To: robot design. From: engineering manager. Subject: kick-off, six-axis arc welding robot arm

Fabricators of frames and brackets want a floor-mounted robot for MIG/MAG welding. We plan 400 a year.

**Work**
- Payload: 6 kg at the tool flange. It also carries a wire feeder of up to 10 kg.
- Reach: 1,300 mm from the swing axis to the wrist's centre, over 300° of swing.
- Speed: 120°/s on the three main axes, 300°/s on the three wrist axes.
- Wrist travel with the torch on: ±100° roll, 100° bend in all, ±80° twist.
- Repeatability: ±0.1 mm.
- To get between clamps, the outer link is at most 100 mm across over 300 mm of its length.

**Welding gear**
- The hose from feeder to torch is 26 mm thick. It may be 1 m long at most, and bend no tighter than 130 mm radius.
- The welding cable is 14 mm thick, and should keep to 105 mm radius.
- Welding current must not pass through bearings.

**Surroundings**
- Spatter, grinding dust and splashes: IP54.
- At most 175 kg with welding gear. A shop crane sets it in place.
- If control fails at full speed and load, the main axes must be stopped mechanically.

**Interfaces**
- Existing plinths, 600 mm square, with four M16 anchors on a 320 mm square.
- Tool flange ISO 9409-1-40-4-M6.
- Our cabinet with six 200 V servo amplifiers and 24 V brake outputs.

**Money and shop**
- The arm without welding gear should cost 15,000 dollars to make, and its tooling 100,000 dollars in all.
- We are a machine and sheet-metal shop that buys its raw shapes from local suppliers. Our three-axis mills take nothing that stands taller than 500 mm.

The designer's answer:

**What loads the arm**

The heaviest standing loads come near full stretch, with the lower arm level, 6 kg at the flange and 10 kg of feeder. The worst accident is a runaway axis at full speed. Link masses below are estimates until the first parts are weighed.

**1. The feeder rides over the elbow**

On the turret it would cost the shoulder nothing. But the wrist must stand 1,300 mm out, and the shoulder axis is 150 mm out, so from a feeder above that axis the hose would span about 1,150 mm; 1 m is allowed. Over the elbow, 850 mm is enough. The price is at least 10 × 9.81 × 0.515 = 51 Nm at the shoulder.

**2. Link lengths, and a motor at the elbow**

The lower arm is 515 mm long. The forearm is 775 mm long and lies 70 mm above the elbow axis. Stretched, that gives 150 + 515 + √(775² + 70²) = 1,443 mm.

A parallel link would keep the elbow motor down on the turret. The elbow turns 170°, though, and even a well-centred link has only sin 5° = 9% of its lever left at the ends. So the motor sits in the elbow.

**3. Cables go through the joints**

A loom outside would hang in the spatter and catch on clamps. Hollow reducers cost more, but the harness then only twists. The tubes' bores are 40 mm at swing and shoulder, 29 mm at the elbow, 21 mm at the roll and 19 mm at the bend. Rubber-lined clips hold the harness beside the joints; a tie holds it in the wrist.

**4. One drive scheme for three main axes**

Each has a 59:1 cycloidal reducer with its own main bearings, behind gears of 40 and 82 teeth: 121:1 in all. The gears put the motor beside the hollow shaft. Without them the 3.8 Nm motor would give 3.8 × 59 × 0.85 = 190 Nm; with them it gives 390 Nm. Swing and shoulder use the same types of reducer, motor and gears, which helps the cost.

**5. Small motors out at the wrist**

Motors at the elbow would need nested shafts and bevel gears down the forearm, with backlash to set by hand. Two 100 W motors of 0.66 kg sit at the fork and in the wrist instead. At the shoulder they cost about 0.66 × 9.81 × (1.15 + 1.28) = 16 Nm, 4% of its rating, and save those gears.

The bend has an 80:1 strain-wave unit on a belt. At 50:1 it could hold 6 kg only 0.19 m from its axis; at 80:1 it is 0.30 m. A ball bearing on a hollow trunnion carries the other side.

| Axis | Standing load | Rated / peak |
|---|---|---|
| Swing | none | 390 / 1,000 Nm |
| Shoulder | 388 Nm stretched level (estimate) | 390 / 1,000 Nm |
| Elbow | about 145 Nm | 170 / 420 Nm |
| Roll | 6 Nm | 22 / 66 Nm |
| Bend | 6 Nm | 18 / 50 Nm |
| Twist | the load's offset only | 11 / 33 Nm |

- Swing: 6 × 1.54² + 2.6 × 1.44² + 7 × 1.15² + 16 × 0.64² + 10 × 0.78² + 16 × 0.4² = about 44 kg·m² stretched, so 120°/s takes 44 × 2.1 / 390 = 0.24 s, and about 0.1 s more for the motor's rotor and the gears.
- Shoulder: the same masses, stretched level, give 361 Nm about its axis; the feeder's tray and stand and the hoses add roughly 27 Nm.
- Elbow: with the forearm's whole 7 kg counted at the wrist, (9.6 × 0.775 + 6 × 0.875) × 9.81 = 124 Nm, plus 11 Nm for the feeder when level. With the forearm drooping about 20°, the high feeder adds some 10 Nm.
- Roll and bend: 6 × 9.81 × 0.1 m. The roll sees it with the wrist bent square.

The shoulder's eight M10 screws hold 8 × 47 kN × 0.15 × 0.05 m = 2,800 Nm by friction.

**6. Iron below the shoulder, aluminium above**

Weight in base and turret costs the shoulder nothing, so both are ductile iron with walls mostly 7 to 8 mm thick. The castings beyond are A356. The lower arm is a box 70 mm thick with 7 to 8 mm walls. It and the elbow housing take the stops' blows, so they are heat-treated to T6.

The forearm is a tube 75 mm across at its thinnest, with 5 mm walls. Even with all 15.6 kg of forearm, wrist and load at the flange, 15.6 × 9.81 × 0.595 = 91 Nm on 18 cm³ gives 5 MPa. Casting and stiffness set the wall, not strength.

**7. Sand castings, not dies**

There are fourteen cast shapes. The tooling budget leaves 100,000 / 14 = 7,100 dollars for each, which buys patterns and core boxes but no pressure dies. So the parts have 1.5° draft, and machining stock where they mate.

The forearm is 726 mm long and can't stand under the spindle. It is milled lying down: a side-and-face cutter finishes its root, and a jig guides the root's holes.

**8. Stopping a runaway**

- Shoulder: polyurethane blocks, 39 mm long with their steel plates, backed by cast lugs, 1° beyond the range. They take ½ × 29 kN × 14 mm = 200 J. If the drive still pushes, the force rises to 45 kN.
- Elbow: smaller blocks, 27 mm long with their plates, for 65 J and 16 kN, or 23 kN against the drive.
- Swing: its 340° leaves little room for a buffer, so a soft steel pin meets a lug on the base. The drive's peak gives 1,000 / 0.107 = 9.3 kN, and 9.3 kN × 23.5 mm / 813 mm³ = 270 MPa in the 16 mm finger. A runaway bends it; it is renewed from outside with the covers on. Whether it stops the arm isn't shown yet: ½ × 44 × 2.44² = 131 J, plus the rotor's energy and the drive's push, must be set against the finger's bending, and the finger thickened if it falls short.

**9. Keeping current and dirt out**

Laminate insulates the arm in two places: a 16 mm plate under the feeder and a flange behind the torch's shock sensor. Nitrile gaskets seal the covers, lip seals the main reducers, and a V-ring the gap under the turret, with a drained gutter inside.

**Making**
- Base, turret, arm links, wrist body and covers: sand cast, then milled. Both joint faces of the lower arm are cut in one clamping, and so are both bores of the fork.
- Gears: 16MnCr5, hobbed and case-hardened, with ground bores or pilots.
- Cable tubes, trunnion, tool flange: turned from C45.
- Panels, motor plates, feeder tray and stand, hose arm: laser-cut sheet, bent where needed.
- Thrust rings: laser-cut C45. They spread the pressure of the output screws over the aluminium.
- Bought: servos with brakes and absolute encoders, reducers, belts, pulleys, bearings, seals, buffers, connectors, welding gear.

**Assembly and service**
1. Fit swing and shoulder drives to the turret; bolt it to the base from below.
2. Hoist on the lower arm; tighten its screws through the cover opening.
3. Build the elbow with its drive and the roll unit, and bolt it on likewise.
4. Build and wire forearm and wrist on the bench; bolt them to the roll unit.
5. Pull in the arm's harness, fit the roll motor over its clips, tension the belt, close the covers.
6. Fit the welding gear. Pin each joint at its datum and zero the encoders.

New grease enters each main reducer at a nipple and drives the old out at a plug in the casting.

**Check against the brief**
- 6 kg and 10 kg: missed with the lower arm level and the forearm reaching out. The shoulder has a tenth in hand only once the lower arm is about 35° off level; the other axes hold their loads in the table. Stretched level, the shoulder needs an estimated 388 of 390 Nm. With the lower arm level and the forearm drooping about 20°, the high feeder adds some 10 Nm, which is over the rating. Until the drive is stronger, such poses are for slow work and short holds, within the peak torque. A bigger motor alone would gain little, as the reducer is rated 410 Nm. So before release the shoulder must get a larger reducer, with stops and castings widened round it, and slower gears, with a margin for the estimated masses. That costs weight, some spare speed and parts shared with the swing.
- Reach and swing: met, 1,443 mm and 340°.
- Speeds: designed for 140 to 170°/s and 375 to 550°/s; to be tested. The bend motor must then run at 375 / 6 × 80 = 5,000 rpm, which its supplier must confirm.
- Wrist travel with torch: the controller's limits allow ±120°, 120° and ±90°, which is enough if the hose keeps its radius there. The bare wrist can do far more; the hose costs that range.
- Slim link: met by the forearm itself, at most 84 mm over 330 mm. The feeder's front end and the torch hose need room of their own above and beside it.
- Torch hose: 850 mm, met; its 130 mm radius is to be tested at the limits.
- Welding cable: missed. With the lower arm right back, its loop closes to an estimated 76 mm. That would wear it out early, so before release the controller must get limits for shoulder and elbow, as it has for the wrist, that keep the loop to 105 mm while the cable is on. The model doesn't have these limits yet, nor the shoulder's larger reducer, slower gears and widened stops and castings.
- Repeatability, IP54, mechanical stops: to be tested.
- Welding current: met by the two insulators, with the return through the fixture.
- Mass: an estimated 156 kg of the 175 kg allowed, or 159 kg with a 10 kg feeder instead of the 7.2 kg one drawn, without the shoulder's larger reducer; to be weighed with it. Three lifting eyes are rated 300 kg each; with the arm folded, none carries over 97 kg.
- Plinth, flange: met, with four 18 mm holes on a 320 mm square, and four M6 threads on a 40 mm circle. The connectors end 246 mm behind the swing axis; the plinth reaches 300 mm, though the cables' plugs may stand out past it.
- Amplifiers: the six 200 V motors and their 24 V brakes suit them. Whether they supply 7 A, 21 A at peak, and read the encoders must be checked on the cabinet's data sheets.
- Mill height: met, with the forearm lying down. The tallest set-up is the base on end, about 410 mm of the 500 mm.
- Cost and tooling: not costed; both need suppliers' prices before release. Shared motors, sand castings, laser-cut sheet and a wrist without bevel gears serve them.
- Castings: the forearm may hide small voids in its tube and beside the trunnion's bore. The first ones are sectioned there.

design.py (build123d, millimetres) builds the pieces and their assembly, and ends with product, the parts list, where each made piece names the folder of its shop programs. Its other words: bodies: what moves as one, the first standing still; joins: how the copies of a body hold; joints: a tree, each at 0 in the pose drawn; stops: copies that meet at the end of a range; couples: gears, screws, belts and cables; cables: drawn only; order: each copy with the way it comes from, and how far; show: about six seconds of the product at work; stands: false if it is held, hung or bolted down; mounted: what a wall, door or bench holds; carries: the load of its use; yearly: how many are made in a year; spec: the ratings, loads, sizes and flows of such a product; drives: what moves each axis; tools: tool points with their payload; unit: two parts of one bought reducer or screw; harnesses: wires and cables with their ends, holds and runs, cut to length. Part 1 of 5:

FILE: design.py
"""Six-axis arc welding robot for 6 kg, with its wire feeder and torch."""

import math
from bisect import bisect
from functools import cache, wraps
from itertools import accumulate
from types import SimpleNamespace as Sizes

from build123d import *


# Links are drawn in side view: x along the link, y up, z toward the lower arm's covers.
# An outline is a belt laid anticlockwise round circles (x, y, radius); a negative radius is a hollow.

# Axes
SHOULDER_OUT, SHOULDER_UP = 150, 450
ARM_LENGTH, ELBOW_OFFSET, FOREARM_LENGTH, FLANGE_OUT = 515, 70, 775, 100
ARM_ANGLE, ELBOW_ANGLE, BEND_ANGLE = 62, -85, -52
SWING_LIMIT, ARM_LIMITS, ELBOW_LIMITS, ROLL_LIMIT, BEND_LIMIT, TWIST_LIMIT = 170, (-65, 175), (-164, 6), 210, 130, 2700
# With the torch on, the controller's soft limits keep its hose of 850 mm off the fork and on a radius of 130 (five diameters) or more
TORCH_LIMITS = {"roll": (-120, 120), "bend": (-90, 30), "twist": (-90, 90)}

# Shop standards
DRAFT, STOCK, LEAD_IN, PLAY, PRESS, RIM_CUTTER = 1.5, 3, 0.5, 0.04, 0.06, 40
PITCH = {3: 0.5, 4: 0.7, 5: 0.8, 6: 1, 8: 1.25, 10: 1.5, 12: 1.5, 16: 1.5}
CLEARANCE = {3: 3.4, 4: 4.5, 5: 5.5, 6: 6.6, 8: 9, 10: 11, 16: 18}
SCREW_HEAD = {3: (5.5, 2.5), 4: (7, 3), 5: (8.5, 4), 6: (10, 5), 8: (13, 6), 10: (16, 8)}  # ISO 4762: head, key
GASKET, GASKET_GAP, LIP_SPREAD, LID_WALL, LID_FLANGE, COVER_STOCK = 1, 0.85, 1.1, 4, 5, 2
FINE_SHEET, THIN_SHEET, THICK_SHEET, HEAVY_SHEET, WASHER = 1.52, 3.04, 4.76, 6.35, 1.6
PIN, SMALL_PIN = 6, 3  # dowels and mastering pins
# Diamond pins: p6 shank, collar, undercut and g6 head as (diameter, length); the lands' width and the size across the relief; the collar's counterbore
DIAMOND = Sizes(shank=(6.02, 5), collar=(7.8, 1.5), neck=(4.5, 1), head=(5.99, 5), land=1, across=4.5, seat=8, sunk=1.7)
RING_LEAD = (2, 30)  # depth and angle of the lead-in for an O-ring; the chamfer mill gives no flatter one
LIP_LEAD = (6, 2)  # length and fall of the lead-in for a lip seal, ISO 6194

# AC servos with short shafts and shaft seals: flange face at z = 0, shaft along +z, sockets toward +x
SERVO_100 = Sizes(side=100, corner=12, flange=12, pilot=95, circle=115, screw=8, shaft=19, out=33, key=6, stator=100, brake=135, length=165, rotor=52, socket=(21, 16))
SERVO_80 = Sizes(side=80, corner=10, flange=8, pilot=70, circle=90, screw=5, shaft=16, out=28, key=5, stator=82, brake=112, length=140, rotor=42, socket=(21, 16))
SERVO_60 = Sizes(side=60, corner=6, flange=7, pilot=50, circle=70, screw=4, shaft=14, out=27, key=0, stator=56, brake=82, length=104, rotor=30, socket=(13, 10))
SERVO_40 = Sizes(side=40, corner=5, flange=6, pilot=30, circle=46, screw=3, shaft=8, out=22, key=0, stator=54, brake=78, length=96, rotor=20, socket=(13, 10))
SERVO_PILOT, KEY_LENGTH, SHAFT_FLAT, SHAFT_THREAD, ENCODER_SOCKET = 3, 22, 0.5, 6, (20, 8)
MOTOR_RING = Sizes(cord=1.5, width=2.1, depth=1.2)  # an O-ring under each main motor keeps the grease in

# Hollow cycloidal reducers: the case bears on z = 0, the output faces +z, the motor lies toward +x
LARGE = Sizes(d=190, flange=20, spigot=160, sunk=22, nose=36, bore=140, circle=175, screw=8, thread=13, output=124, face=42, output_circle=100, output_screw=10,
              input=65, wheel_circle=57, tube=46, module=1.5, wheel=14, room=46, wall=58, servo=SERVO_100, pad=108, seat=(104, 104, 11), thrust=11)
SMALL = Sizes(d=145, flange=16, spigot=122, sunk=16, nose=28, bore=108, circle=134, screw=6, thread=16, output=92, face=34, output_circle=74, output_screw=8,
              input=54, wheel_circle=46, tube=35, module=1.25, wheel=12, room=38, wall=47, servo=SERVO_80, pad=82, seat=(94, 94, 31.5), thrust=10)
CYCLOID_RATIO, PINION_TEETH, WHEEL_TEETH, BACKLASH = 59, 40, 82, 0.08
CASE_SCREWS, OUTPUT_SCREWS, WHEEL_SCREWS, WHEEL_PILOT, OUTPUT_PILOT, PINION_HUB = 12, 8, 6, 2, 4, 11
TUBE_WALL, SEAL_WIDTH, SEAL_HEIGHT, O_RING_AT, OUTPUT_THREAD, GREASE_PLUG = 3, 7, 6, 6, 20, 12

# Strain-wave units, laid out likewise
ROLL = Sizes(ratio=50, case=85, length=24, circle=62, output=108, ring=16, face=37, output_circle=96, pilot=32, shaft=38, shoulder=20, tail=41, tube=25, bore=21)
# Size 17 with the long cup. The twist's cam rides on its motor's shaft; the bend's is driven by a belt, and has a shaft of its own with a bearing on each side of the cam
WAVE = Sizes(d=79, flange=8, pilot=48, sunk=3, nose=63, length=32, circle=71, screw=4, spline=43, cup=22, hub=49.5, output=42, face=34, cam=10, dowel=16.5)
BEND_INPUT = Sizes(cover=8, tail=26, outer=(10, 22, 6), inner=(8, 16, 5), spigot=(18, 5))  # bearings 6900 and 688; the output's spigot centres the wrist
BEND_RATIO, BEND_SCREWS, TWIST_RATIO, TWIST_SCREWS, BEND_RING = 80, (26, 8), 50, (17, 6), (17, 33.6)  # screws: circle and count

# HTD 5M belt stages, 1:1
BELT_PITCH, BELT_WIDTH, BELT_BACK, PITCH_LINE, GROOVE_WIDTH, GROOVE_DEPTH = 5, 9, 1.7, 0.57, 3.1, 2.2
ROLL_BELT = Sizes(teeth=32, centres=70, flange=56, hub_length=9, width=11, screw=4)
BEND_BELT = Sizes(teeth=20, centres=137.5, flange=36, hub_length=7, width=10, screw=3)
PULLEY_FLANGE, PULLEY_SLIT = 1, 0.6

FOOT, FOOT_HEIGHT, ANCHOR_PITCH, NECK_RADIUS, NECK_TOP, SKIRT_RADIUS, BASE_WALL = 380, 22, 320, 126, 243, 152, 8
TURRET_UNDERSIDE, DECK_UNDERSIDE, BOX_BACK, BOX_WIDTH, BOX_HEIGHT = 245, 191, 212, 208, 190
BOTTOM_PLATE, BOTTOM_SCREWS, BOTTOM_RECESS = 322, (308, 12), 10
DECK_RADIUS, GUTTER, V_RING_SEAT, V_RING_BODY = 92, 205, 248, 6
PANEL_SIZE, PANEL_UP, PANEL_RIM = (180, 144), 102, 14
POWER_SOCKET = Sizes(at=(-48, 0), window=(35, 108), holes=(32, 130))  # heavy-duty housing, size 24B
SIGNAL_SOCKET = Sizes(at=(48, -10), window=(35, 65), holes=(32, 83))  # size 10B
HEAVY_PINS_AT, LIGHT_PINS_AT, EARTH_PINS_AT = 29, -15, 49
BUTTON_AT, EARTH_AT, INSERT_BACK, RING_TERMINAL = (48, 48), (-70, -88), 8, 1
BOARD_SIZE, BOARD_HOLES, BOARD_SPACER, BOARD_THICKNESS, CELL_HOLDER_PEGS = (54, 108), (44, 98), 10, 1.6, 17
ENCODER_SOCKETS, ENCODER_PINS = [(x, y) for x in (-18, 18) for y in (-20, 0, 20)], ["+5V", "GND", "VBAT", "GND", "DATA{}_P", "DATA{}_N", "SCREEN"]
SIGNAL_PINS = ["5V_IN", "GND", "5V_IN", "GND", *(net.format(axis) for axis in range(1, 7) for net in ENCODER_PINS[4:6]), "SCREEN", "SCREEN"]

# Turret
TURRET_OUTLINE = [(-125, 285, 35), (118, 285, 35), (262, 290, -84), (SHOULDER_OUT, SHOULDER_UP, 105), (58, 546, -25), (32, 500, 20), (-140, 328, 20)]
TURRET_SIDE, TURRET_WALL, TURRET_DRUM, SHOULDER_MOTOR_ANGLE = 96, 7, 134, 235
HOOD_AT, HOOD_SLOPE, HOOD_SIZE, HOOD_OPENING, HOOD_HEIGHT, HOOD_WIDTH = (-64, 425), 45, (276, 174), 140, 130, 150
EYE_AT = (-4, 474, 102)
# With the lower arm at 130 degrees and the elbow at -164, the centre of mass lies between the three eyes and 80 below them.
# On three equal slings of 2.5 m the robot then hangs level; the eyes carry 97, 42 and 16 kg.
FAR_EYE_AT, FRONT_EYE_AT = (29, 500, -TURRET_SIDE - 2), (265, 487, -121)
HOSE_PAD, EAR_IN = (-62, 304, -TURRET_DRUM), 70  # the ears for the stops and the front eye leave the middle free for the folded forearm
SWING_OUTLET_AT, SHOULDER_OUTLET_AT, SHOULDER_OUTLET_ANGLE = (161, 282), (104, -30, 47), -40  # the plugs that let spent grease out

# Lower arm
ARM_OUTLINE = [(0, 0, 107), (205, -484, -400), (ARM_LENGTH, 0, 87), (205, 484, -400)]
ARM_IN, ARM_PARTING, ARM_OUT, ARM_PAD, ARM_WALL, ARM_HUB = 120, 156, 192, 195, 7, 137
LUG_RADIUS, LUG_SIZE, LUG_IN = 116.5, (33, 70), 99
ARM_OPENING_CORNER = 55  # to the outside of the rim: the openings are rounder than their covers, so that the arm's torsion passes clear of the corner screws

# Elbow
ELBOW_OUTLINE = [(0, 0, 79), (66, 76, -20), (30, 134, 16), (-90, 130, 20), (-125, 120, 16), (-125, -63, 16)]
ELBOW_NEAR, ELBOW_FAR, ELBOW_WALL, ELBOW_MOTOR_ANGLE = 62, -118, 6, 190
ELBOW_BACK, NOSE, NOSE_END, ROLL_SEAT, ROLL_WALL, ROLL_MOTOR_AT = -136, 116, 79, 64, 10, 8
RIBS, RIB_TOP, RIB_SCREW_PITCH, RIDGE_ENDS = (-88, -10), 186, 70, (-112, -80)
ELBOW_OUTLET_AT = (10, -79, 63)  # the plug that lets spent grease out
KEELS = (-70, -15)  # two ribs underneath, by which the casting is gripped on the mill
TAIL_CENTRE, TAIL_SIZE, TAIL_DEPTH, TAIL_DROP, TAIL_RIM = (28, -28), (168, 204), 40, 44, 13
TAIL_SCREWS, OUTLET_AT = [(x, y) for x in (-78, 78) for y in (-34, 48)], (28, 96, 19)
CONDUIT_PAD, CONDUIT_BOW = (-92, 7, 12), 160  # the wire conduit's clip on the tail cover's far side, and the radius on which the conduit leaves it

# Forearm: rows are x, half height, half width, fullness
FOREARM_ROWS = [(110, 42.5, 42.5, 2), (150, 42, 42, 2), (200, 40, 40, 2), (280, 37.5, 37.5, 2), (380, 38, 38, 2.1), (480, 38, 39, 2.3), (525, 40, 46, 2.7), (565, 47, 59, 3.3), (605, 50, 64, 3.8)]
FOREARM_FLANGE, FOREARM_WALL, FORK_START, FORK_RADIUS = 13, 5, 602, 52
FORK_GAP, FORK_WEB, FORK_FLOOR, BEND_PAD, FORK_SIDE, FORK_THROAT = 53, 6, 61, 66, 73, 106
FORK_OUTLINE = [(x, 0, FORK_RADIUS) for x in (FORK_START, FOREARM_LENGTH)]
ROOT_BORE, ROOT_NOTCH, ROLL_WASHER = 58, (19, 34, 5), (5.3, 12, 2)  # the notches give the root's screws and their hardened washers flat seats
ROLL_PLATE_SLOTS, BEND_PLATE_SLOTS = [(0, -38), (0, 38)], [(x, y) for x in (-15, 15) for y in (-29, 29)]

# Wrist
WRIST_ROWS = [(-78, 44, 45, 5), (-25, 44, 45, 5), (10, 43.5, 45, 4), (36, 43, 44, 2.6), (54, 42.5, 42.5, 2)]
WRIST_BACK, WRIST_FRONT, WRIST_SIDE, WRIST_INSIDE, WRIST_PAD, TWIST_MOTOR_AT, CAP_DEPTH = -73, 49, 51, 39, 29, 35, 17
CAP_SIZE, CAP_SCREW_PITCH, CAP_CORNER = (88, 86), (68, 66), 17
BEARING = Sizes(bore=25, d=37, width=7, tight=0.01, loose=0.02, float=1)  # 6805, sealed on both sides: tight on the trunnion, free to slide in the wrist
TRUNNION_SEAT, TRUNNION_CIRCLE, TRUNNION_FLANGE, TRUNNION_BORE = 38, 50, 4, 19
NOSE_LENGTH, NOSE_SCREW_SEAT, TOOL_FLOOR = 45, 37, 40
TOOL = Sizes(d=50, circle=40, recess=25, pin=6)  # ISO 9409-1-40-4-M6

# Welding gear
ADAPTER, ADAPTER_SEAT, SENSOR, SENSOR_D, SENSOR_CIRCLE, SENSOR_PILOT, CLAMP_CIRCLE, CLAMP_THICKNESS = 16, 6, 90, 68, 58, 20, 34, 18
TORCH_TIP, TORCH_TILT, TORCH_NECK, TORCH_LENGTH, PINCH_AT, CLAMP_WIDTH = 404, 15, 22, 270, 72, 38
TORCH_COLLAR, TORCH_SHOULDER = 27, 201  # the collar's shoulder, this far from the wire's tip, sets the torch's depth
TRAY_SPAN, TRAY_WIDTH, TRAY_HEIGHT = (-100, 62), 130, 46
STAND_SPAN, STAND_TOP, STAND_HEIGHT, STAND_SCREWS = (0, 70), 224, 92, [(14, 146), (48, 146)]
INSULATOR, FEEDER_FOOT, FEEDER_HOLES, FEED_MOTOR_AT, WIRE_LINE, WIRE_SIDE, HOSE_START = 16, 8, (44, 90), (105, 308), 292, -10, 400
FEED_PLATE, FEED_MOTOR_SCREWS, GUARD_SCREW = (-24, 4), [(91, 336), (119, 336)], (204, 330, WIRE_SIDE)
INLET_SIDE, INLET_SCREWS, INLET_PLATE = 18, [(-26, WIRE_LINE), (-14, WIRE_LINE)], [(-55, 246, 6), (6, 257, 6), (-19, 314, 6), (-40, 314, 6)]
HOSE_CLAMP = Sizes(bore=20, length=50, width=30, height=36, pitch=33)  # DIN 3015-1
HOSE_ARM_REACH, HOSE_ARM_SCREWS, SUPPLY_LINE = 170, [(-15, 0), (15, 0)], 200

# Stops: polyurethane buffers, each backed by a cast lug, meet a lug of the other link 1 degree beyond the range; their screws only keep them in place
# A runaway at full speed and load gives the shoulder's 200 J, 14 mm and 29 kN, and the elbow's 65 J, 7 mm and 16 kN; with the drives still pushing, 45 and 23 kN.
# The lower arm and the elbow housing, whose lugs take these blows, are heat-treated to T6.
OVERRUN, BUFFER_PLATE = 1, 3
SHOULDER_BUFFER, ELBOW_BUFFER = Sizes(width=34, height=24, length=39, radius=LUG_RADIUS), Sizes(width=28, height=24, length=27, radius=91)
BUFFER_LEVEL, STOP_LUG_TOP, ELBOW_STOP_SPREAD = 108, 119, 28  # the elbow's two buffers lie on the lower arm, their faces this many degrees to each side
SWING_STOP = Sizes(radius=107, bar=(31.75, 19.05, 5), finger=16, tip=214, sill=257, screw=277, head=288, lug=14, top=229)

# Pillars, the rubber-lined clips on their ends that clamp the harness, and each link's earth terminal
CLIP_BAND, CLIP_LINER = 0.8, 1.5
CLIP_SIZES = {"Large": Sizes(d=16, width=15, screw=6, reach=17, side=-1), "Middle": Sizes(d=12, width=15, screw=6, reach=15, side=-1), "Roll": Sizes(d=8, width=15, screw=6, reach=13, side=-1),
              "Fork": Sizes(d=8, width=12, screw=4, reach=11, side=-1), "Conduit": Sizes(d=10, width=15, screw=6, reach=14, side=1)}
BASE_POST, TURRET_POSTS, ARM_POSTS, ELBOW_POSTS, FORK_POST = (-85, 16), [(17, 445, 50), (85, 478, 24)], (118, 390), [(-24, 52), (-44, 101)], (677, 22)
BASE_EARTH, TURRET_EARTH, ARM_EARTH, ELBOW_EARTHS, FORK_EARTH, WRIST_EARTH = (-70, -50), (120, 495, 17), (118, -36), [(-50, 45, 36), (-69, 98, 36)], (677, -22), (-64, -8, 44)

# Mastering: each joint has two reamed holes that take one pin at the joint's datum angle (swing 0, shoulder 90, elbow -90, the wrist's axes 0).
SHOULDER_MASTER = (-118, -22)
SWING_MASTER, ELBOW_MASTER, ROLL_MASTER, TWIST_MASTER = (-103, 106), (54, -70), 64, 39  # the bend's lies under the cable cover's front screw

# Frames of the links in the product
FLIP = Rot(180, 0, 0)
TURRET = Plane.XZ.location
ARM = TURRET * Pos(SHOULDER_OUT, SHOULDER_UP) * Rot(0, 0, ARM_ANGLE)
ELBOW = ARM * Pos(ARM_LENGTH, 0) * Rot(0, 0, ELBOW_ANGLE)
FOREARM = ELBOW * Pos(0, ELBOW_OFFSET)
WRIST = FOREARM * Pos(FOREARM_LENGTH, 0) * Rot(0, 0, BEND_ANGLE)


def frame(origin, z, x):
    return Plane(origin, x_dir=x, z_dir=z).location


def forward(x, y=0, z=0):
    return frame((x, y, z), (1, 0, 0), (0, 1, 0))


def backward(x, y=0, z=0):
    return frame((x, y, z), (-1, 0, 0), (0, 0, 1))


def upward(x, y, z=0):
    return frame((x, y, z), (0, 1, 0), (1, 0, 0))


def polar(radius, angle):
    return radius * math.cos(math.radians(angle)), radius * math.sin(math.radians(angle))


def ring(circle, count, start=None):
    """A bolt circle; it straddles the x axis unless a start angle is given."""
    return [polar(circle / 2, (180 / count if start is None else start) + 360 * k / count) for k in range(count)]


def grid(width, height):
    return [(x * width / 2, y * height / 2) for x, y in ((-1, -1), (1, -1), (1, 1), (-1, 1))]


def oblong(width, height, radius, x=0, y=0):
    return [(x + u, y + v, radius) for u, v in grid(width - 2 * radius, height - 2 * radius)]


def turned_over(outline):
    return [(x, -y, r) for x, y, r in reversed(outline)]


def rim_points(outline, inset, angles):
    """The outermost point of an outline in each direction; on a straight side, its middle."""
    points = []
    for angle in angles:
        u, v = polar(1, angle)
        reach = max(x * u + y * v + r for x, y, r in outline)
        ends = [(x + (r - inset) * u, y + (r - inset) * v) for x, y, r in outline if x * u + y * v + r > reach - 0.01]
        points.append(tuple(round(2 * sum(values) / len(ends)) / 2 for values in zip(*ends)))
    return points


def lid_sizes(outline, rim, height, edge, screw, angles):
    return Sizes(outline=outline, rim=rim, height=height, edge=edge, screw=screw, screws=rim_points(outline, rim / 2, angles))


def gear_centres(size):
    return size.module * (PINION_TEETH + WHEEL_TEETH) / 2


def motor_seat(size, clock=0):
    return Pos(gear_centres(size), 0, -size.wall) * Rot(0, 0, clock)


def hub_screw(belt, shaft):
    """The face under the head of the screw that draws a pulley's hub shut."""
    return forward(belt.screw, (shaft + belt.screw) / 2 + 2, (belt.hub_length - PULLEY_FLANGE - PULLEY_SLIT) / 2)


# Covers
SHOULDER_LID = lid_sizes([(0, 0, 87), (123, -51, 25), (123, 51, 25)], 13, 24, 7, 5, (-45, 45, 95, 152, 208, 265))
ELBOW_LID = lid_sizes([(0, 0, 78), (-130, 50, 25), (-130, -50, 25)], 12, 24, 7, 5, (-85, -28, 28, 85, 135, 225))
MOTOR_LID = lid_sizes(turned_over([(97, 375, 86), (SHOULDER_OUT, SHOULDER_UP, 88), (-5, 418, 40)]), 13, 60, 18, 6, range(10, 360, 45))
SIDE_LID = lid_sizes(turned_over(oblong(168, 200, 22, -51, 27)), 12, 16, 6, 5, range(0, 360, 45))
FORK_LID = lid_sizes([(x, y, r - 2) for x, y, r in FORK_OUTLINE], 9, 28, 8, 4, (0, 70, 90, 110, 180, 250, 270, 290))
HOOD_SCREWS = [(x, y) for x in (-100, 0, 100) for y in (-81, 81)]
PANEL_OUTLINE = oblong(*PANEL_SIZE, 10)
PANEL_SCREWS = rim_points(PANEL_OUTLINE, PANEL_RIM / 2, (45, 90, 135, 225, 270, 315))

# Faces within the links; z points out of the metal, or toward a unit's output
DECK = TURRET_UNDERSIDE - LARGE.face + OUTPUT_PILOT
DECK_PLUGS = ring(2 * SWING_STOP.radius, 4)  # these threads hold the castings on the mill's fixture, and are plugged afterwards
TURRET_PLUGS = [(8, 412, TURRET_SIDE), (157, 345, TURRET_SIDE), (61, 323, TURRET_SIDE)]  # likewise
ELBOW_PLUGS = [(-90, 105, ELBOW_NEAR + 4), (-4, 109, ELBOW_NEAR + 4), (-108, 48, ELBOW_NEAR)]  # likewise
NOSE_PLUGS = [(77, 0, -60), (44, 112, -55)]  # likewise
LEVELLING_SCREWS, TRANSPORT_SCREWS = grid(ANCHOR_PITCH + 20, 250), [(40, -110), (-40, 110)]  # in the foot and the turret; they too hold the castings on the mill
BOTTOM_FACE = Pos(0, 0, BOTTOM_RECESS) * FLIP
PANEL_FACE = frame((-BOX_BACK, 0, PANEL_UP), (-1, 0, 0), (0, -1, 0))
VENT_FACE = backward(-NECK_RADIUS, 0, GUTTER + 8.5)
SWING_FACE = frame((0, TURRET_UNDERSIDE, 0), (0, -1, 0), (-1, 0, 0))
SHOULDER_FACE = Pos(SHOULDER_OUT, SHOULDER_UP, ARM_IN + OUTPUT_PILOT - LARGE.face) * Rot(0, 0, SHOULDER_MOTOR_ANGLE)
EYE_FACES = [upward(*EYE_AT), Pos(FAR_EYE_AT) * FLIP * Rot(0, 0, 90), upward(*FRONT_EYE_AT)]
STOP_SEAT = Pos(0, SWING_STOP.screw, SWING_STOP.bar[1] / 2 - SWING_STOP.radius) * Rot(0, 180, 0)
SWING_OUTLET = forward(*SWING_OUTLET_AT)
SHOULDER_OUTLET = Pos(SHOULDER_OUT, SHOULDER_UP) * Rot(0, 0, SHOULDER_OUTLET_ANGLE) * forward(*SHOULDER_OUTLET_AT)
ELBOW_OUTLET = upward(*ELBOW_OUTLET_AT) * FLIP
# Where each stop meets, and the side on which its buffer lies: the shoulder's in the turret, the elbow's in the lower arm and in the elbow housing
SHOULDER_STOPS = [(Pos(SHOULDER_OUT, SHOULDER_UP) * Rot(0, 0, 180 + limit + side * OVERRUN) * Pos(0, side * (LUG_SIZE[1] / 2 - 1)), side) for limit, side in zip(ARM_LIMITS, (-1, 1))]
ELBOW_STOPS = [(Pos(ARM_LENGTH, 0) * Rot(0, 0, 180 - side * ELBOW_STOP_SPREAD), side) for side in (-1, 1)]
HOUSING_STOPS = [(Rot(0, 0, 180 - limit - side * (ELBOW_STOP_SPREAD + OVERRUN)), side) for limit, side in zip(ELBOW_LIMITS, (-1, 1))]
STOP_EAR = Pos(SHOULDER_OUT, SHOULDER_UP) * Rot(0, 0, sum(ARM_LIMITS) / 2)
HOSE_PAD_FACE, HOSE_ARM_FACE = Pos(HOSE_PAD) * FLIP * Rot(0, 0, 90), backward(RIBS[0] - 9, RIB_TOP - 16)
HOSE_CLAMP_SCREWS = ring(HOSE_CLAMP.pitch, 2, 0)
HOOD_FACE = Pos(*HOOD_AT) * Rot(0, 0, HOOD_SLOPE) * upward(0, 0)
MOTOR_LID_FACE = Pos(0, 0, -TURRET_SIDE - 2) * FLIP
ELBOW_BOSS = ARM_IN + OUTPUT_PILOT - SMALL.face
ELBOW_FACE = Pos(0, 0, ELBOW_BOSS) * Rot(0, 0, ELBOW_MOTOR_ANGLE)
SIDE_LID_FACE = Pos(0, 0, ELBOW_FAR - 3) * FLIP
TAIL_FACE = backward(ELBOW_BACK, *TAIL_CENTRE)
ROLL_FACE = frame((ROLL_SEAT, ELBOW_OFFSET, 0), (1, 0, 0), (0, 0, -1))
ROLL_MOTOR_FACE = ROLL_FACE * Pos(ROLL_BELT.centres, 0, ROLL_MOTOR_AT - ROLL_SEAT)
# A plugged hole in the elbow's far wall lies in line with the screw in the roll pulley's hub
HUB_ACCESS = Pos(ROLL_SEAT - ROLL.shoulder - hub_screw(ROLL_BELT, ROLL.shaft).position.Z, ELBOW_OFFSET - hub_screw(ROLL_BELT, ROLL.shaft).position.Y, ELBOW_FAR) * FLIP
RIB_FACE, RIB_SCREWS = upward(0, RIB_TOP), [(x, side * RIB_SCREW_PITCH / 2) for x in RIBS for side in (-1, 1)]
FOREARM_ROOT = ROLL_SEAT + ROLL.face
BEND_FACE = Pos(FOREARM_LENGTH, 0, FORK_FLOOR + WAVE.flange) * FLIP
BEND_MOTOR_FACE = Pos(FOREARM_LENGTH - BEND_BELT.centres, 0, BEND_PAD) * Rot(0, 0, 180)
TRUNNION_FACE = Pos(FOREARM_LENGTH, 0, -FORK_FLOOR) * FLIP
CLAMP_OUT = FLANGE_OUT + ADAPTER + SENSOR
TORCH_IN_CLAMP = Pos(0, 0, TORCH_TIP - CLAMP_OUT) * Rot(0, 180 - TORCH_TILT, 0)


# ---------------------------------------------------------------- shapes

def contour(outline, inset=0, z=0):
    """The wire of tangent lines and arcs round an outline's circles."""
    circles = [(Vector(x, y, z), r - inset) for x, y, r in outline]
    pairs = list(zip(circles, circles[1:] + circles[:1]))
    normals = [math.degrees(math.atan2((b - a).Y, (b - a).X) - math.acos((r - s) / (b - a).length)) for (a, r), (b, s) in pairs]
    edges = []
    for k, ((a, r), (b, s)) in enumerate(pairs):
        sweep = (normals[k] - normals[k - 1]) % 360 - 360 * (r < 0)
        edges.append(Edge.make_three_point_arc(*(a + polar(r, normals[k - 1] + sweep * t) for t in (0, 0.5, 1))))
        edges.append(Edge.make_line(a + polar(r, normals[k]), b + polar(s, normals[k])))
    return Wire(edges)


def block(outline, bottom, parting, top, inset=0, edges=(0, 0)):
    """A body drafted both ways from its parting, with its bottom and top edges rounded."""
    slope = math.tan(math.radians(DRAFT))
    solid = Solid.make_loft([contour(outline, inset + slope * abs(z - parting), z) for z in sorted({bottom, parting, top})], ruled=True)
    for end, radius in zip((0, -1), edges):
        if radius:
            solid = solid.fillet(radius, solid.faces().sort_by(Axis.Z)[end].edges())
    return solid


def prism(outline, bottom, top, inset=0):
    return Solid.extrude(Face(contour(outline, inset, bottom)), (0, 0, top - bottom))


def rod(d, bottom, top, x=0, y=0):
    return Solid.make_cylinder(d / 2, top - bottom, Plane((x, y, bottom)))


def boss(d, tip, root, x=0, y=0):
    """A drafted round boss, d across at its tip."""
    height = abs(root - tip)
    return Solid.make_cone(d / 2, d / 2 + height * math.tan(math.radians(DRAFT)), height, Plane((x, y, tip), z_dir=(0, 0, root - tip)))


def spun(points, blends=()):
    """A body of revolution about z through (radius, z); blends are (index of a point, radius)."""
    face = Face(Wire.make_polygon([(r, 0, z) for r, z in points]))
    for k, radius in blends:
        face = face.fillet_2d(radius, [face.vertices().sort_by_distance((points[k][0], 0, points[k][1]))[0]])
    return Solid.revolve(face, 360, Axis.Z)


def stairs(start, steps):
    """(radius, z) along steps of (diameter, end)."""
    return [(d / 2, z) for (d, end), begin in zip(steps, [start] + [end for _, end in steps]) for z in (begin, end)]


def stepped(start, outside, inside=None):
    return spun(stairs(start, outside) + stairs(start, inside or [(0, outside[-1][1])])[::-1])


def section(x, high, wide, fullness):
    """A full, rounded section across x, drafted both ways from z = 0."""
    lean, edges = math.tan(math.radians(DRAFT)) * wide, []
    turns = [k * math.pi / 400 for k in range(401)]
    rise = [math.sin(t) ** (2 / fullness) if 0 < k < 400 else 0 for k, t in enumerate(turns)]
    for side in (wide, -wide):
        fine = [Vector(x, (high - lean * r) * math.copysign(abs(math.cos(t)) ** (2 / fullness), math.cos(t)), side * r) for t, r in zip(turns, rise)]
        run = [0, *accumulate((b - a).length for a, b in zip(fine, fine[1:]))]
        spots = [(bisect(run, s := run[-1] * k / 12) - 1, s) for k in range(1, 12)]
        points = [fine[0], *(fine[i] + (fine[i + 1] - fine[i]) * ((s - run[i]) / (run[i + 1] - run[i])) for i, s in spots), fine[-1]]
        ways = [Vector(0, -lean, way * side).normalized() * (run[-1] / 12) for way in (1, -1)]
        edges.append(Edge.make_spline(points, ways, parameters=list(range(13)), scale=False))
    return Wire(edges)


def limb(rows, wall=0, count=20):
    """A smooth body along x, lofted at even steps on curves that pass through the rows without overshoot."""
    rates = [[(v - u) / (b[0] - a[0]) for u, v in zip(a, b)] for a, b in zip(rows, rows[1:])]
    slopes = [rates[0], *([2 * p * q / (p + q) if p * q > 0 else 0 for p, q in zip(a, b)] for a, b in zip(rates, rates[1:])), rates[-1]]
    wires = []
    for i in range(count):
        x = rows[0][0] + (rows[-1][0] - rows[0][0]) * i / (count - 1)
        k = min(bisect([row[0] for row in rows], x), len(rows) - 1) - 1
        h = rows[k + 1][0] - rows[k][0]
        t = (x - rows[k][0]) / h
        _, high, wide, fullness = ((1 + 2 * t) * (1 - t) ** 2 * a + t * (1 - t) ** 2 * h * p + t * t * (3 - 2 * t) * b + t * t * (t - 1) * h * q
                                   for a, b, p, q in zip(rows[k], rows[k + 1], slopes[k], slopes[k + 1]))
        wires.append(section(x, high - wall, wide - wall, fullness))
    return Solid.make_loft(wires)


# ---------------------------------------------------------------- machined features
# Each cuts the piece being built, from the face "at" inward, and is kept in the piece's feature list for its programs.

FEATURES = []


def piece(build):
    @cache
    @wraps(build)
    def built():
        FEATURES.clear()
        part = build()
        part.features = list(FEATURES)
        return part
    return built


def feature(kind, at, solids, **sizes):
    FEATURES.append(Sizes(kind=kind, at=at, **sizes))
    add([at * solid for solid in solids], mode=Mode.SUBTRACT)


def facing(at, outline, stock=STOCK, rim=None):
    """A flat face within an outline; with rim, only a band of that width is metal."""
    feature("face", at, [prism(outline, 0, stock + 1, ((rim or 0) - RIM_CUTTER) / 2)], outline=outline, stock=stock, rim=rim)


def pocket(at, width, height, radius, depth=0, stock=STOCK):
    feature("pocket", at, [prism(oblong(width, height, radius), -depth, stock + 1)], width=width, height=height, radius=radius, depth=depth, stock=stock, cored=0, fit=False)


def bore(at, d, depth=0, stock=0, cored=0, fit=False, lead=(LEAD_IN, 45), in_line=False):
    """A round seat; a fit is H7 and has a lead-in (depth, angle). One that is in line is finished from its other end."""
    r = d / 2
    mouth = [(r, -lead[0]), (r + lead[0] * math.tan(math.radians(lead[1])), 0), (0, 0)] if fit else [(r, stock + bool(stock)), (0, stock + bool(stock))]
    feature("pocket", at, [spun([(0, -depth), (r, -depth), *mouth])], width=d, height=d, radius=r, depth=depth, stock=stock, cored=cored, fit=fit, lead=lead, in_line=in_line)
    if in_line:
        FEATURES.append(Sizes(kind="line bore", at=at * Pos(0, 0, -depth) * FLIP, width=d, depth=depth + 1, stock=0))


def spigot(at, d, depth):
    feature("spigot", at, [stepped(-depth, [(d + 4 * STOCK, 1)], [(d, 1)])], d=d, depth=depth, stock=0)


def end_face(at, d, stock):
    """A round face that stands upright on the mill, and is cut by a side-and-face cutter; x points out of the metal."""
    feature("end face", at, [forward(0) * rod(d + 2, 0, stock + 1)], d=d, stock=stock)


def spot_faces(at, points, d, stock=STOCK):
    feature("spot face", at, [rod(d, 0, stock + 1, *p) for p in points], points=points, d=d, depth=0, stock=stock)


def drilled(at, points, d, depth, kind="drill", pointed=False):
    hole = spun([(0, -depth - 0.3 * d), (d / 2, -depth), (d / 2, 0), (0, 0)]) if pointed else rod(d, -depth, 0)
    feature(kind, at, [Pos(*p) * hole for p in points], points=points, d=d, depth=depth, stock=0)


def tapped(at, points, d, depth, pilot=None, kind="tap"):
    """Threads of that depth, drilled two and a half pitches deeper. The kinds "jig" (in the raw casting) and "jig tap" (after milling) are cut on the drill press."""
    pilot, core = pilot or depth + 2.5 * PITCH[d], round(d - PITCH[d] + 0.01, 1)
    hole = spun([(0, -pilot - 0.3 * core), *stairs(-pilot, [(core, -depth), (d, 2 * (kind == "jig"))]), (0, 2 * (kind == "jig"))])
    feature(kind, at, [Pos(*p) * hole for p in points], points=points, d=d, depth=depth, pilot=pilot, stock=0)


def reamed(at, point, d, depth=None, kind="ream"):
    drilled(at, [point], d, depth or d + 1.5, kind)


def pin_seat(at, point):
    """For a diamond pin, whose collar lies just under the face, where the reducer shuts it in."""
    spot_faces(at * Pos(0, 0, -DIAMOND.sunk), [point], DIAMOND.seat, DIAMOND.sunk)
    reamed(at, point, PIN)


def holes(points, d, bottom, top):
    add([rod(d, bottom, top, *p) for p in points], mode=Mode.SUBTRACT)


def turning(start, outside, inside, lead=(LEAD_IN, LEAD_IN)):
    """A turned body from steps of (diameter, end), with a lead-in on every outer corner; lead is that of the outside's end."""
    corners = [Vector(p) for p in stairs(start, outside) + stairs(start, inside)[::-1]]
    sides = ([], [])
    for k, corner in enumerate(corners):
        before, after = (corner - corners[k - 1]).normalized(), (corners[(k + 1) % len(corners)] - corner).normalized()
        back, on = lead if k == 2 * len(outside) - 1 else (LEAD_IN, LEAD_IN)
        points = [corner - before * back, corner + after * on] if before.cross(after).Z > 0 else [corner]
        sides[k >= 2 * len(outside)].extend((p.X, p.Y) for p in points)
    FEATURES.append(Sizes(kind="turn", outside=sides[0], inside=sides[1][::-1]))
    add(spun(sides[0] + sides[1]))


def gear_block(size, clock=0):
    """The metal round a gear room, and the motor's pad, which has a land all round the O-ring's groove."""
    return [rod(size.d + 8, -size.wall - STOCK, 10), motor_seat(size, clock) * prism(oblong(size.pad, size.pad, 12), -STOCK, size.wall + 10)]


def gear_core(size):
    """The cored gear room, with its print."""
    wheel_room = size.module * (WHEEL_TEETH + 6)
    steps = [(size.tube - 8, STOCK - size.room), (wheel_room - 2 * STOCK, STOCK - size.sunk - 1), (size.spigot - 2 * STOCK, 2)]
    pinion_room = rod(size.module * (PINION_TEETH + 1), -size.wall - 6, -size.sunk - STOCK, gear_centres(size))
    return [spun([(0, -size.wall - 6), *stairs(-size.wall - 6, steps), (size.spigot / 2 - 5, 40), (0, 40)]), pinion_room]


def gear_seats(at, size, clock=0):
    """Seats for a cycloidal reducer and its cable tube from one side, and for its motor from the other."""
    servo, wheel_room = size.servo, size.module * (WHEEL_TEETH + 6)
    bore(at, size.spigot, size.sunk + 1, cored=wheel_room - 2 * STOCK, fit=True, lead=RING_LEAD)
    bore(at * Pos(0, 0, -size.sunk - 1), wheel_room, size.room - size.sunk - 1, cored=size.tube - 8)
    bore(at * Pos(0, 0, -size.room), size.tube, size.wall - size.room + STOCK + 1, cored=size.tube - 8, fit=True, lead=(1, RING_LEAD[1]))
    tapped(at, ring(size.circle, CASE_SCREWS), size.screw, size.thread)
    pin_seat(at, (-size.circle / 2, 0))
    seat = at * motor_seat(size, clock) * FLIP
    bore(seat, servo.pilot + 2 * MOTOR_RING.width, MOTOR_RING.depth, STOCK, cored=size.module * PINION_TEETH)
    bore(seat * Pos(0, 0, -MOTOR_RING.depth), servo.pilot, SERVO_PILOT + 1 - MOTOR_RING.depth, cored=size.module * PINION_TEETH, fit=True)
    bore(seat * Pos(0, 0, -SERVO_PILOT - 1), size.module * (PINION_TEETH + 6), size.wall - size.sunk - SERVO_PILOT - 1)
    pocket(seat, *size.seat)
    tapped(seat, ring(servo.circle, 4), servo.screw, 2 * servo.screw + 1)


def stud_seats(at, points, d, stock=STOCK, depth=None):
    spot_faces(at, points, d + 10, stock)
    tapped(at, points, d, depth or d + 4)


def lid_seat(at, lid, stock=STOCK):
    facing(at, lid.outline, stock, lid.rim)
    tapped(at, lid.screws, lid.screw, 2 * lid.screw)


def stop_lug(stop, outline, bottom, parting, top, edges=(0, 0)):
    """A cast lug; x runs outward from the joint's axis, and y from the place where the stop meets toward its buffer."""
    at, side = stop
    return at * block(outline if side > 0 else turned_over(outline), bottom, parting, top, edges=edges)


def buffer_seat(stop, size):
    at, side = stop
    return at * frame((size.radius, side * size.length, BUFFER_LEVEL), (0, -side, 0), (1, 0, 0))


def buffer_pocket(stop, size, open_to):
    """The lug's face, and the floor that keeps the buffer from turning on its screw."""
    (at, side), reach = stop, 26
    floor = at * frame((size.radius, side * (size.length - reach / 2), BUFFER_LEVEL - open_to * size.height / 2), (0, 0, open_to), (1, 0, 0))
    pocket(floor, size.width + 24, reach, 10, stock=size.height + 1)
    tapped(buffer_seat(stop, size), [(0, 0)], 6, 11, kind="jig tap")


# ---------------------------------------------------------------- cast links: skin, core, machining

@cache
def base_skin():
    with BuildPart() as skin:
        add(block(oblong(FOOT, FOOT, 36), -STOCK, -STOCK, FOOT_HEIGHT, edges=(0, 5)))
        add(spun([(0, 10), (SKIRT_RADIUS + 2, 10), (NECK_RADIUS + 1.5, BOX_HEIGHT + 8), (NECK_RADIUS, NECK_TOP + STOCK), (NECK_RADIUS - 6, NECK_TOP + STOCK),
                  (NECK_RADIUS - 7, GUTTER), (DECK_RADIUS + 2, GUTTER), (DECK_RADIUS, DECK + STOCK), (0, DECK + STOCK)], [(2, 80), (5, 2), (6, 2)]))
        add(block(oblong(170, BOX_WIDTH, 16, 77 - BOX_BACK), -STOCK, -STOCK, BOX_HEIGHT, edges=(0, 9)))
        foot = skin.faces().filter_by(Plane.XY).filter_by_position(Axis.Z, FOOT_HEIGHT - 1, FOOT_HEIGHT + 1)
        fillet([edge for edge in foot.edges().filter_by(GeomType.CIRCLE) if edge.radius > NECK_RADIUS], 8)
        add(block(oblong(SWING_STOP.lug, 27, 2, 0, -SWING_STOP.radius - 3.5), GUTTER - 1, GUTTER - 1, SWING_STOP.top))
        add(block([(*SWING_MASTER, 14), (*(0.9 * v for v in SWING_MASTER), 13)], 10, 10, NECK_TOP - V_RING_BODY - 3, edges=(0, 2)))
    return skin.part


@cache
def base_core():
    inside, ceiling = SKIRT_RADIUS - BASE_WALL + 3, DECK_UNDERSIDE - STOCK
    with BuildPart() as core:
        add(spun([(0, -35), (inside - 2, -35), (inside, -STOCK), (NECK_RADIUS - BASE_WALL + 2, ceiling), (25, ceiling), (23, NECK_TOP), (0, NECK_TOP)], [(3, 8)]))
        add(block(oblong(150, BOX_WIDTH - 2 * BASE_WALL, 12, 88 - BOX_BACK), FOOT_HEIGHT + 2, FOOT_HEIGHT + 2, BOX_HEIGHT - BASE_WALL, edges=(4, 4)))
        add(PANEL_FACE * prism(oblong(*(side - 2 * PANEL_RIM for side in PANEL_SIZE), 8), -24, 14))
        add(block(oblong(44, BOX_WIDTH + 8, 8, -BOX_BACK - 24), -STOCK, -STOCK, BOX_HEIGHT + 4))
    return core.part


@piece
def make_base():
    with BuildPart() as base:
        add(base_skin())
        add(base_core(), mode=Mode.SUBTRACT)
        facing(FLIP, oblong(FOOT + 30, FOOT, 36, -15))
        bore(FLIP, BOTTOM_PLATE + 2, BOTTOM_RECESS, cored=2 * (SKIRT_RADIUS - BASE_WALL))
        tapped(BOTTOM_FACE, ring(*BOTTOM_SCREWS), 5, 8)
        ceiling = Pos(0, 0, DECK_UNDERSIDE) * FLIP
        spot_faces(ceiling, [*ring(LARGE.output_circle, OUTPUT_SCREWS), BASE_POST, BASE_EARTH], 20)
        tapped(ceiling, [BASE_POST, BASE_EARTH], 6, 10)
        facing(Pos(0, 0, NECK_TOP), oblong(2 * NECK_RADIUS, 2 * NECK_RADIUS, NECK_RADIUS - 5), rim=6)
        spigot(Pos(0, 0, NECK_TOP), V_RING_SEAT, V_RING_BODY)
        deck = Pos(0, 0, DECK)
        bore(deck, 2 * DECK_RADIUS + 6, stock=STOCK, cored=46)
        bore(deck, LARGE.output, OUTPUT_PILOT, cored=46, fit=True)
        floor = deck * Pos(0, 0, -OUTPUT_PILOT)
        bore(floor, LARGE.tube + 8, 17, cored=46)
        drilled(floor, ring(LARGE.output_circle, OUTPUT_SCREWS), CLEARANCE[LARGE.output_screw], 13)
        pin_seat(floor, (-LARGE.output_circle / 2, 0))
        reamed(Pos(0, 0, NECK_TOP - V_RING_BODY - 3), SWING_MASTER, PIN, 12)
        tapped(Pos(0, 0, GUTTER), DECK_PLUGS, 8, 21, kind="jig")
        tapped(Pos(0, 0, FOOT_HEIGHT), LEVELLING_SCREWS, 8, 28, kind="jig")
        foot = Pos(0, 0, FOOT_HEIGHT - 2)
        spot_faces(foot, grid(ANCHOR_PITCH, ANCHOR_PITCH), 34, 2)
        drilled(FLIP, grid(ANCHOR_PITCH, ANCHOR_PITCH), CLEARANCE[16], FOOT_HEIGHT + 1)
        drilled(FLIP, [(110, -ANCHOR_PITCH / 2), (110, ANCHOR_PITCH / 2)], 12, FOOT_HEIGHT + 1, "ream")
        facing(PANEL_FACE, oblong(BOX_WIDTH, BOX_HEIGHT + 10, 10, 0, -6), stock=6)
        tapped(PANEL_FACE, PANEL_SCREWS, 5, 10)
        tapped(PANEL_FACE, [EARTH_AT], 6, 10)
        spot_faces(VENT_FACE, [(0, 0)], 24)
        tapped(VENT_FACE, [(0, 0)], 16, 11)
    return base.part


@cache
def turret_skin():
    low = TURRET_UNDERSIDE
    with BuildPart() as skin:
        add(block(TURRET_OUTLINE, -TURRET_SIDE, 0, TURRET_SIDE, edges=(8, 8)))
        drum = upward(0, 0) * spun([(0, low - 7), (TURRET_DRUM, low - 7), (TURRET_DRUM, low + 17), (84, low + 68), (0, low + 68)], [(2, 8)])
        add(drum & block(oblong(300, 100, 5, 0, low + 44), -140, 0, 140))
        add(block(oblong(24, 22, 4, SWING_OUTLET_AT[0] - 12, SWING_OUTLET_AT[1]), -11, 0, 11, edges=(3, 3)))
        add(MOTOR_LID_FACE * block(MOTOR_LID.outline, -12, -12, STOCK, -1))
        add(STOP_EAR * block([(84, -44, 8), (122, -76, 8), (144, -64, 8), (144, 64, 8), (122, 76, 8), (84, 44, 8)], EAR_IN, EAR_IN, TURRET_SIDE + 2))
        middle = (LUG_RADIUS - 2, SHOULDER_BUFFER.length + 10)
        for at, side in SHOULDER_STOPS:
            add(stop_lug((at, side), oblong(44, 26, 3, *middle), EAR_IN, EAR_IN, STOP_LUG_TOP))
            add(at * boss(16, TURRET_DRUM, TURRET_SIDE, middle[0], side * middle[1]))  # on the mill the casting rests on its drum and these two feet, which are then cut off
        add(block(oblong(30, 36, 5, EYE_AT[0] + 1, EYE_AT[1] - 16), 0, 0, EYE_AT[2] + 13, -2, edges=(0, 2)))
        add(EYE_FACES[1] * boss(23, STOCK, -12))
        add(block(oblong(46, 30, 5, FRONT_EYE_AT[0] - 10, FRONT_EYE_AT[1] - 12), -TURRET_SIDE - 1, -EAR_IN - 8, -EAR_IN - 8))
        add(block(oblong(25, 28, 5, FRONT_EYE_AT[0] - 0.5, FRONT_EYE_AT[1] - 12), -TURRET_DRUM, -TURRET_SIDE, -TURRET_SIDE, edges=(2, 0)))
        add(HOSE_PAD_FACE * block(oblong(HOSE_CLAMP.length + 2, HOSE_CLAMP.width, 6), -44, -44, STOCK))
        add(block(oblong(24, 22, 6, SWING_MASTER[0], low + 13), -SWING_MASTER[1] - 10, 0, 0, edges=(2, 0)))
    return skin.part


@cache
def ear_core():
    """It fills the room behind the turret's ears."""
    return STOP_EAR * block([(60, -100, 8), (158, -100, 8), (158, 92, 8), (60, 92, 8)], -EAR_IN - 8, 0, EAR_IN) - turret_skin()


TURRET_MASTER = (SHOULDER_OUT - SHOULDER_MASTER[1], SHOULDER_UP + SHOULDER_MASTER[0])

@cache
def turret_core():
    inside = TURRET_SIDE - TURRET_WALL
    with BuildPart() as core:
        add(block(TURRET_OUTLINE, 4 - inside, 0, inside, TURRET_WALL, edges=(4, 4)))
        add([face * solid for face in (SWING_FACE, SHOULDER_FACE) for solid in gear_block(LARGE)], mode=Mode.SUBTRACT)
        add(HOOD_FACE * prism(oblong(320, 220, 5), -12, 10), mode=Mode.SUBTRACT)
        add([boss(d, z - STOCK, TURRET_SIDE, x, y) for d, (x, y, z) in ((20, TURRET_POSTS[0]), (15, TURRET_EARTH))], mode=Mode.SUBTRACT)
        add(EYE_FACES[1] * boss(20, -25, 0), mode=Mode.SUBTRACT)
        add([boss(24, TURRET_SIDE - 16, TURRET_SIDE, *p[:2]) for p in (*TURRET_PLUGS, TURRET_MASTER)], mode=Mode.SUBTRACT)
        add([block(oblong(70, 50, 5, SWING_OUTLET_AT[0] - 38, SWING_OUTLET_AT[1] - 12), -12, 0, 12, edges=(4, 4)), SHOULDER_OUTLET * boss(22, -20, 0)], mode=Mode.SUBTRACT)
        add([face * solid for face in (SWING_FACE, SHOULDER_FACE) for solid in gear_core(LARGE)])
        add(Pos(*HOOD_AT) * block([(-73, -93, 10), (72, 56, 10), (40, 92, 10), (-73, -20, 10)], -HOOD_OPENING / 2, 0, HOOD_OPENING / 2))
        add(MOTOR_LID_FACE * block(MOTOR_LID.outline, -16, -16, 30, MOTOR_LID.rim))
    return core.part


@piece
def make_turret():
    with BuildPart() as turret:
        add(turret_skin())
        add(turret_core(), mode=Mode.SUBTRACT)
        facing(SWING_FACE, oblong(2 * TURRET_DRUM, 2 * TURRET_DRUM, 100), stock=6)
        gear_seats(SWING_FACE, LARGE)
        width, thickness, corner = SWING_STOP.bar
        pocket(SWING_FACE * Pos(0, SWING_STOP.radius), width + 0.25, thickness + 0.25, corner, SWING_STOP.sill + 11 - TURRET_UNDERSIDE, 0)
        pocket(STOP_SEAT * Pos(0, SWING_STOP.sill + 30 - SWING_STOP.screw), width + 0.25, 60, 10, stock=37)
        tapped(STOP_SEAT, [(0, 0)], 8, 13)
        reamed(SWING_FACE, (-SWING_MASTER[0], SWING_MASTER[1]), PIN, 24)
        reamed(Pos(0, 0, TURRET_SIDE), TURRET_MASTER, PIN, 10)
        tapped(SWING_FACE, TRANSPORT_SCREWS, 8, 41)
        tapped(SWING_OUTLET, [(0, 0)], GREASE_PLUG, 13, 97, "jig")
        tapped(SHOULDER_OUTLET, [(0, 0)], GREASE_PLUG, 13, 52, "jig")
        for at in TURRET_PLUGS:
            tapped(Pos(at), [(0, 0)], 8, 19, kind="jig")
        bore(SHOULDER_FACE, LARGE.d + 2, stock=16, cored=LARGE.spigot - 10)
        gear_seats(SHOULDER_FACE, LARGE)
        for at, side in SHOULDER_STOPS:
            pocket(at * Pos(LUG_RADIUS - 2, side * (SHOULDER_BUFFER.length + 10), STOP_LUG_TOP), 24, 24, 10, stock=TURRET_DRUM - STOP_LUG_TOP)
            buffer_pocket((at, side), SHOULDER_BUFFER, 1)
        lid_seat(MOTOR_LID_FACE, MOTOR_LID, 5)
        for at in (*TURRET_POSTS, TURRET_EARTH):
            stud_seats(Pos(at) * FLIP, [(0, 0)], 6)
        pocket(HOSE_PAD_FACE, HOSE_CLAMP.length + 10, HOSE_CLAMP.width + 6, 10)
        tapped(HOSE_PAD_FACE, HOSE_CLAMP_SCREWS, 6, 12)
        facing(HOOD_FACE, oblong(HOOD_SIZE[0], 2 * TURRET_SIDE + 8, 20), stock=6)
        for at, stock in zip(EYE_FACES, (32, STOCK, STOCK)):
            bore(at, 28, stock=stock)
            tapped(at, [(0, 0)], 8, 16)
        tapped(HOOD_FACE, HOOD_SCREWS, 5, 10)
    return turret.part


ARM_ENDS = [(0, LARGE, SHOULDER_LID), (ARM_LENGTH, SMALL, ELBOW_LID)]
ARM_MASTER = (ARM_LENGTH + ELBOW_MASTER[1], -ELBOW_MASTER[0])


@cache
def lower_arm_skin():
    with BuildPart() as skin:
        add(block(ARM_OUTLINE, ARM_IN + 2, ARM_PARTING, ARM_OUT, edges=(12, 6)))
        add(block(oblong(*LUG_SIZE, 5, -LUG_RADIUS), LUG_IN, ARM_PARTING, ARM_PARTING + 8, edges=(2, 3)))
        add(Pos(ARM_LENGTH, 0) * block([(-106, -26, 3), (-79.5, -12, 3), (-79.5, 12, 3), (-106, 26, 3)], ELBOW_BOSS + 5, ARM_IN + 4, ARM_IN + 4, edges=(2, 0)))
        add([stop_lug(stop, oblong(26, 16, 3, ELBOW_BUFFER.radius, ELBOW_BUFFER.length - 4), ARM_IN - 2, ARM_IN + 4, ARM_IN + 4) for stop in ELBOW_STOPS])
        for x, size, lid in ARM_ENDS:
            add(Pos(x, 0) * block(lid.outline, ARM_OUT - 4, ARM_OUT - 4, ARM_PAD + STOCK, -0.5))
            add(boss(size.output + 24, ARM_IN - STOCK, ARM_IN + 6, x))
    return skin.part


def arm_opening(lid):
    hub, *corners = lid.outline
    return [hub, *((*(v - math.copysign(ARM_OPENING_CORNER - r, v) for v in at), ARM_OPENING_CORNER) for *at, r in corners)]


@cache
def lower_arm_core():
    with BuildPart() as core:
        add(block(ARM_OUTLINE, ARM_IN + 2 + ARM_WALL, ARM_PARTING, ARM_OUT - ARM_WALL - 1, ARM_WALL, edges=(6, 4)))
        add([boss(size.output + 8, ARM_HUB + 2, ARM_IN, x) for x, size, _ in ARM_ENDS], mode=Mode.SUBTRACT)
        add([boss(22, ARM_HUB + 2, ARM_IN, x) for x in ARM_POSTS], mode=Mode.SUBTRACT)
        add(block(oblong(14, 200, 3, ARM_LENGTH - ELBOW_BUFFER.radius - 2), ARM_IN, ARM_IN, ARM_HUB + 10, edges=(0, 3)), mode=Mode.SUBTRACT)  # a rib behind the elbow's stop
        add([boss(20, ARM_HUB + 2, ARM_IN, *p) for p in (ARM_EARTH, ARM_MASTER)], mode=Mode.SUBTRACT)
        for x, size, lid in ARM_ENDS:
            add(Pos(x, 0) * block(arm_opening(lid), ARM_OUT - 12, ARM_OUT - 12, ARM_PAD + 30, lid.rim))
            add(boss(size.tube, ARM_IN - 25, ARM_HUB + 5, x))
    return core.part


@piece
def make_lower_arm():
    with BuildPart() as arm:
        add(lower_arm_skin())
        add(lower_arm_core(), mode=Mode.SUBTRACT)
        for x, size, lid in ARM_ENDS:
            hub, screws = Pos(x, 0, ARM_IN) * FLIP, ring(size.output_circle, OUTPUT_SCREWS)
            bore(hub, size.output + 28, stock=STOCK, cored=size.tube)
            bore(hub, size.output, OUTPUT_PILOT, cored=size.tube, fit=True)
            floor = hub * Pos(0, 0, -OUTPUT_PILOT)
            bore(floor, size.tube + 8, 16, cored=size.tube)
            drilled(floor, screws, CLEARANCE[size.output_screw], 16)
            pin_seat(floor, (size.output_circle / 2, 0))
            lid_seat(Pos(x, 0, ARM_PAD), lid)
            bore(Pos(x, 0, ARM_HUB), size.output_circle + 2 * size.thrust + 1, stock=2, cored=size.tube)
        drilled(Pos(0, 0, ARM_PARTING + 8), [SHOULDER_MASTER], 9, 42, pointed=True)
        reamed(Pos(*SHOULDER_MASTER, LUG_IN) * FLIP, (0, 0), PIN, 22)
        reamed(Pos(*ARM_MASTER, ARM_IN + 2) * FLIP, (0, 0), PIN, 10)
        stud_seats(Pos(0, 0, ARM_HUB + 1), [ARM_EARTH], 6, 1, 9)
        stud_seats(Pos(0, 0, ARM_HUB + 1), [(x, 0) for x in ARM_POSTS], 6, 1, ARM_HUB + 2 - ARM_IN)
        for stop in ELBOW_STOPS:
            buffer_pocket(stop, ELBOW_BUFFER, -1)
    return arm.part
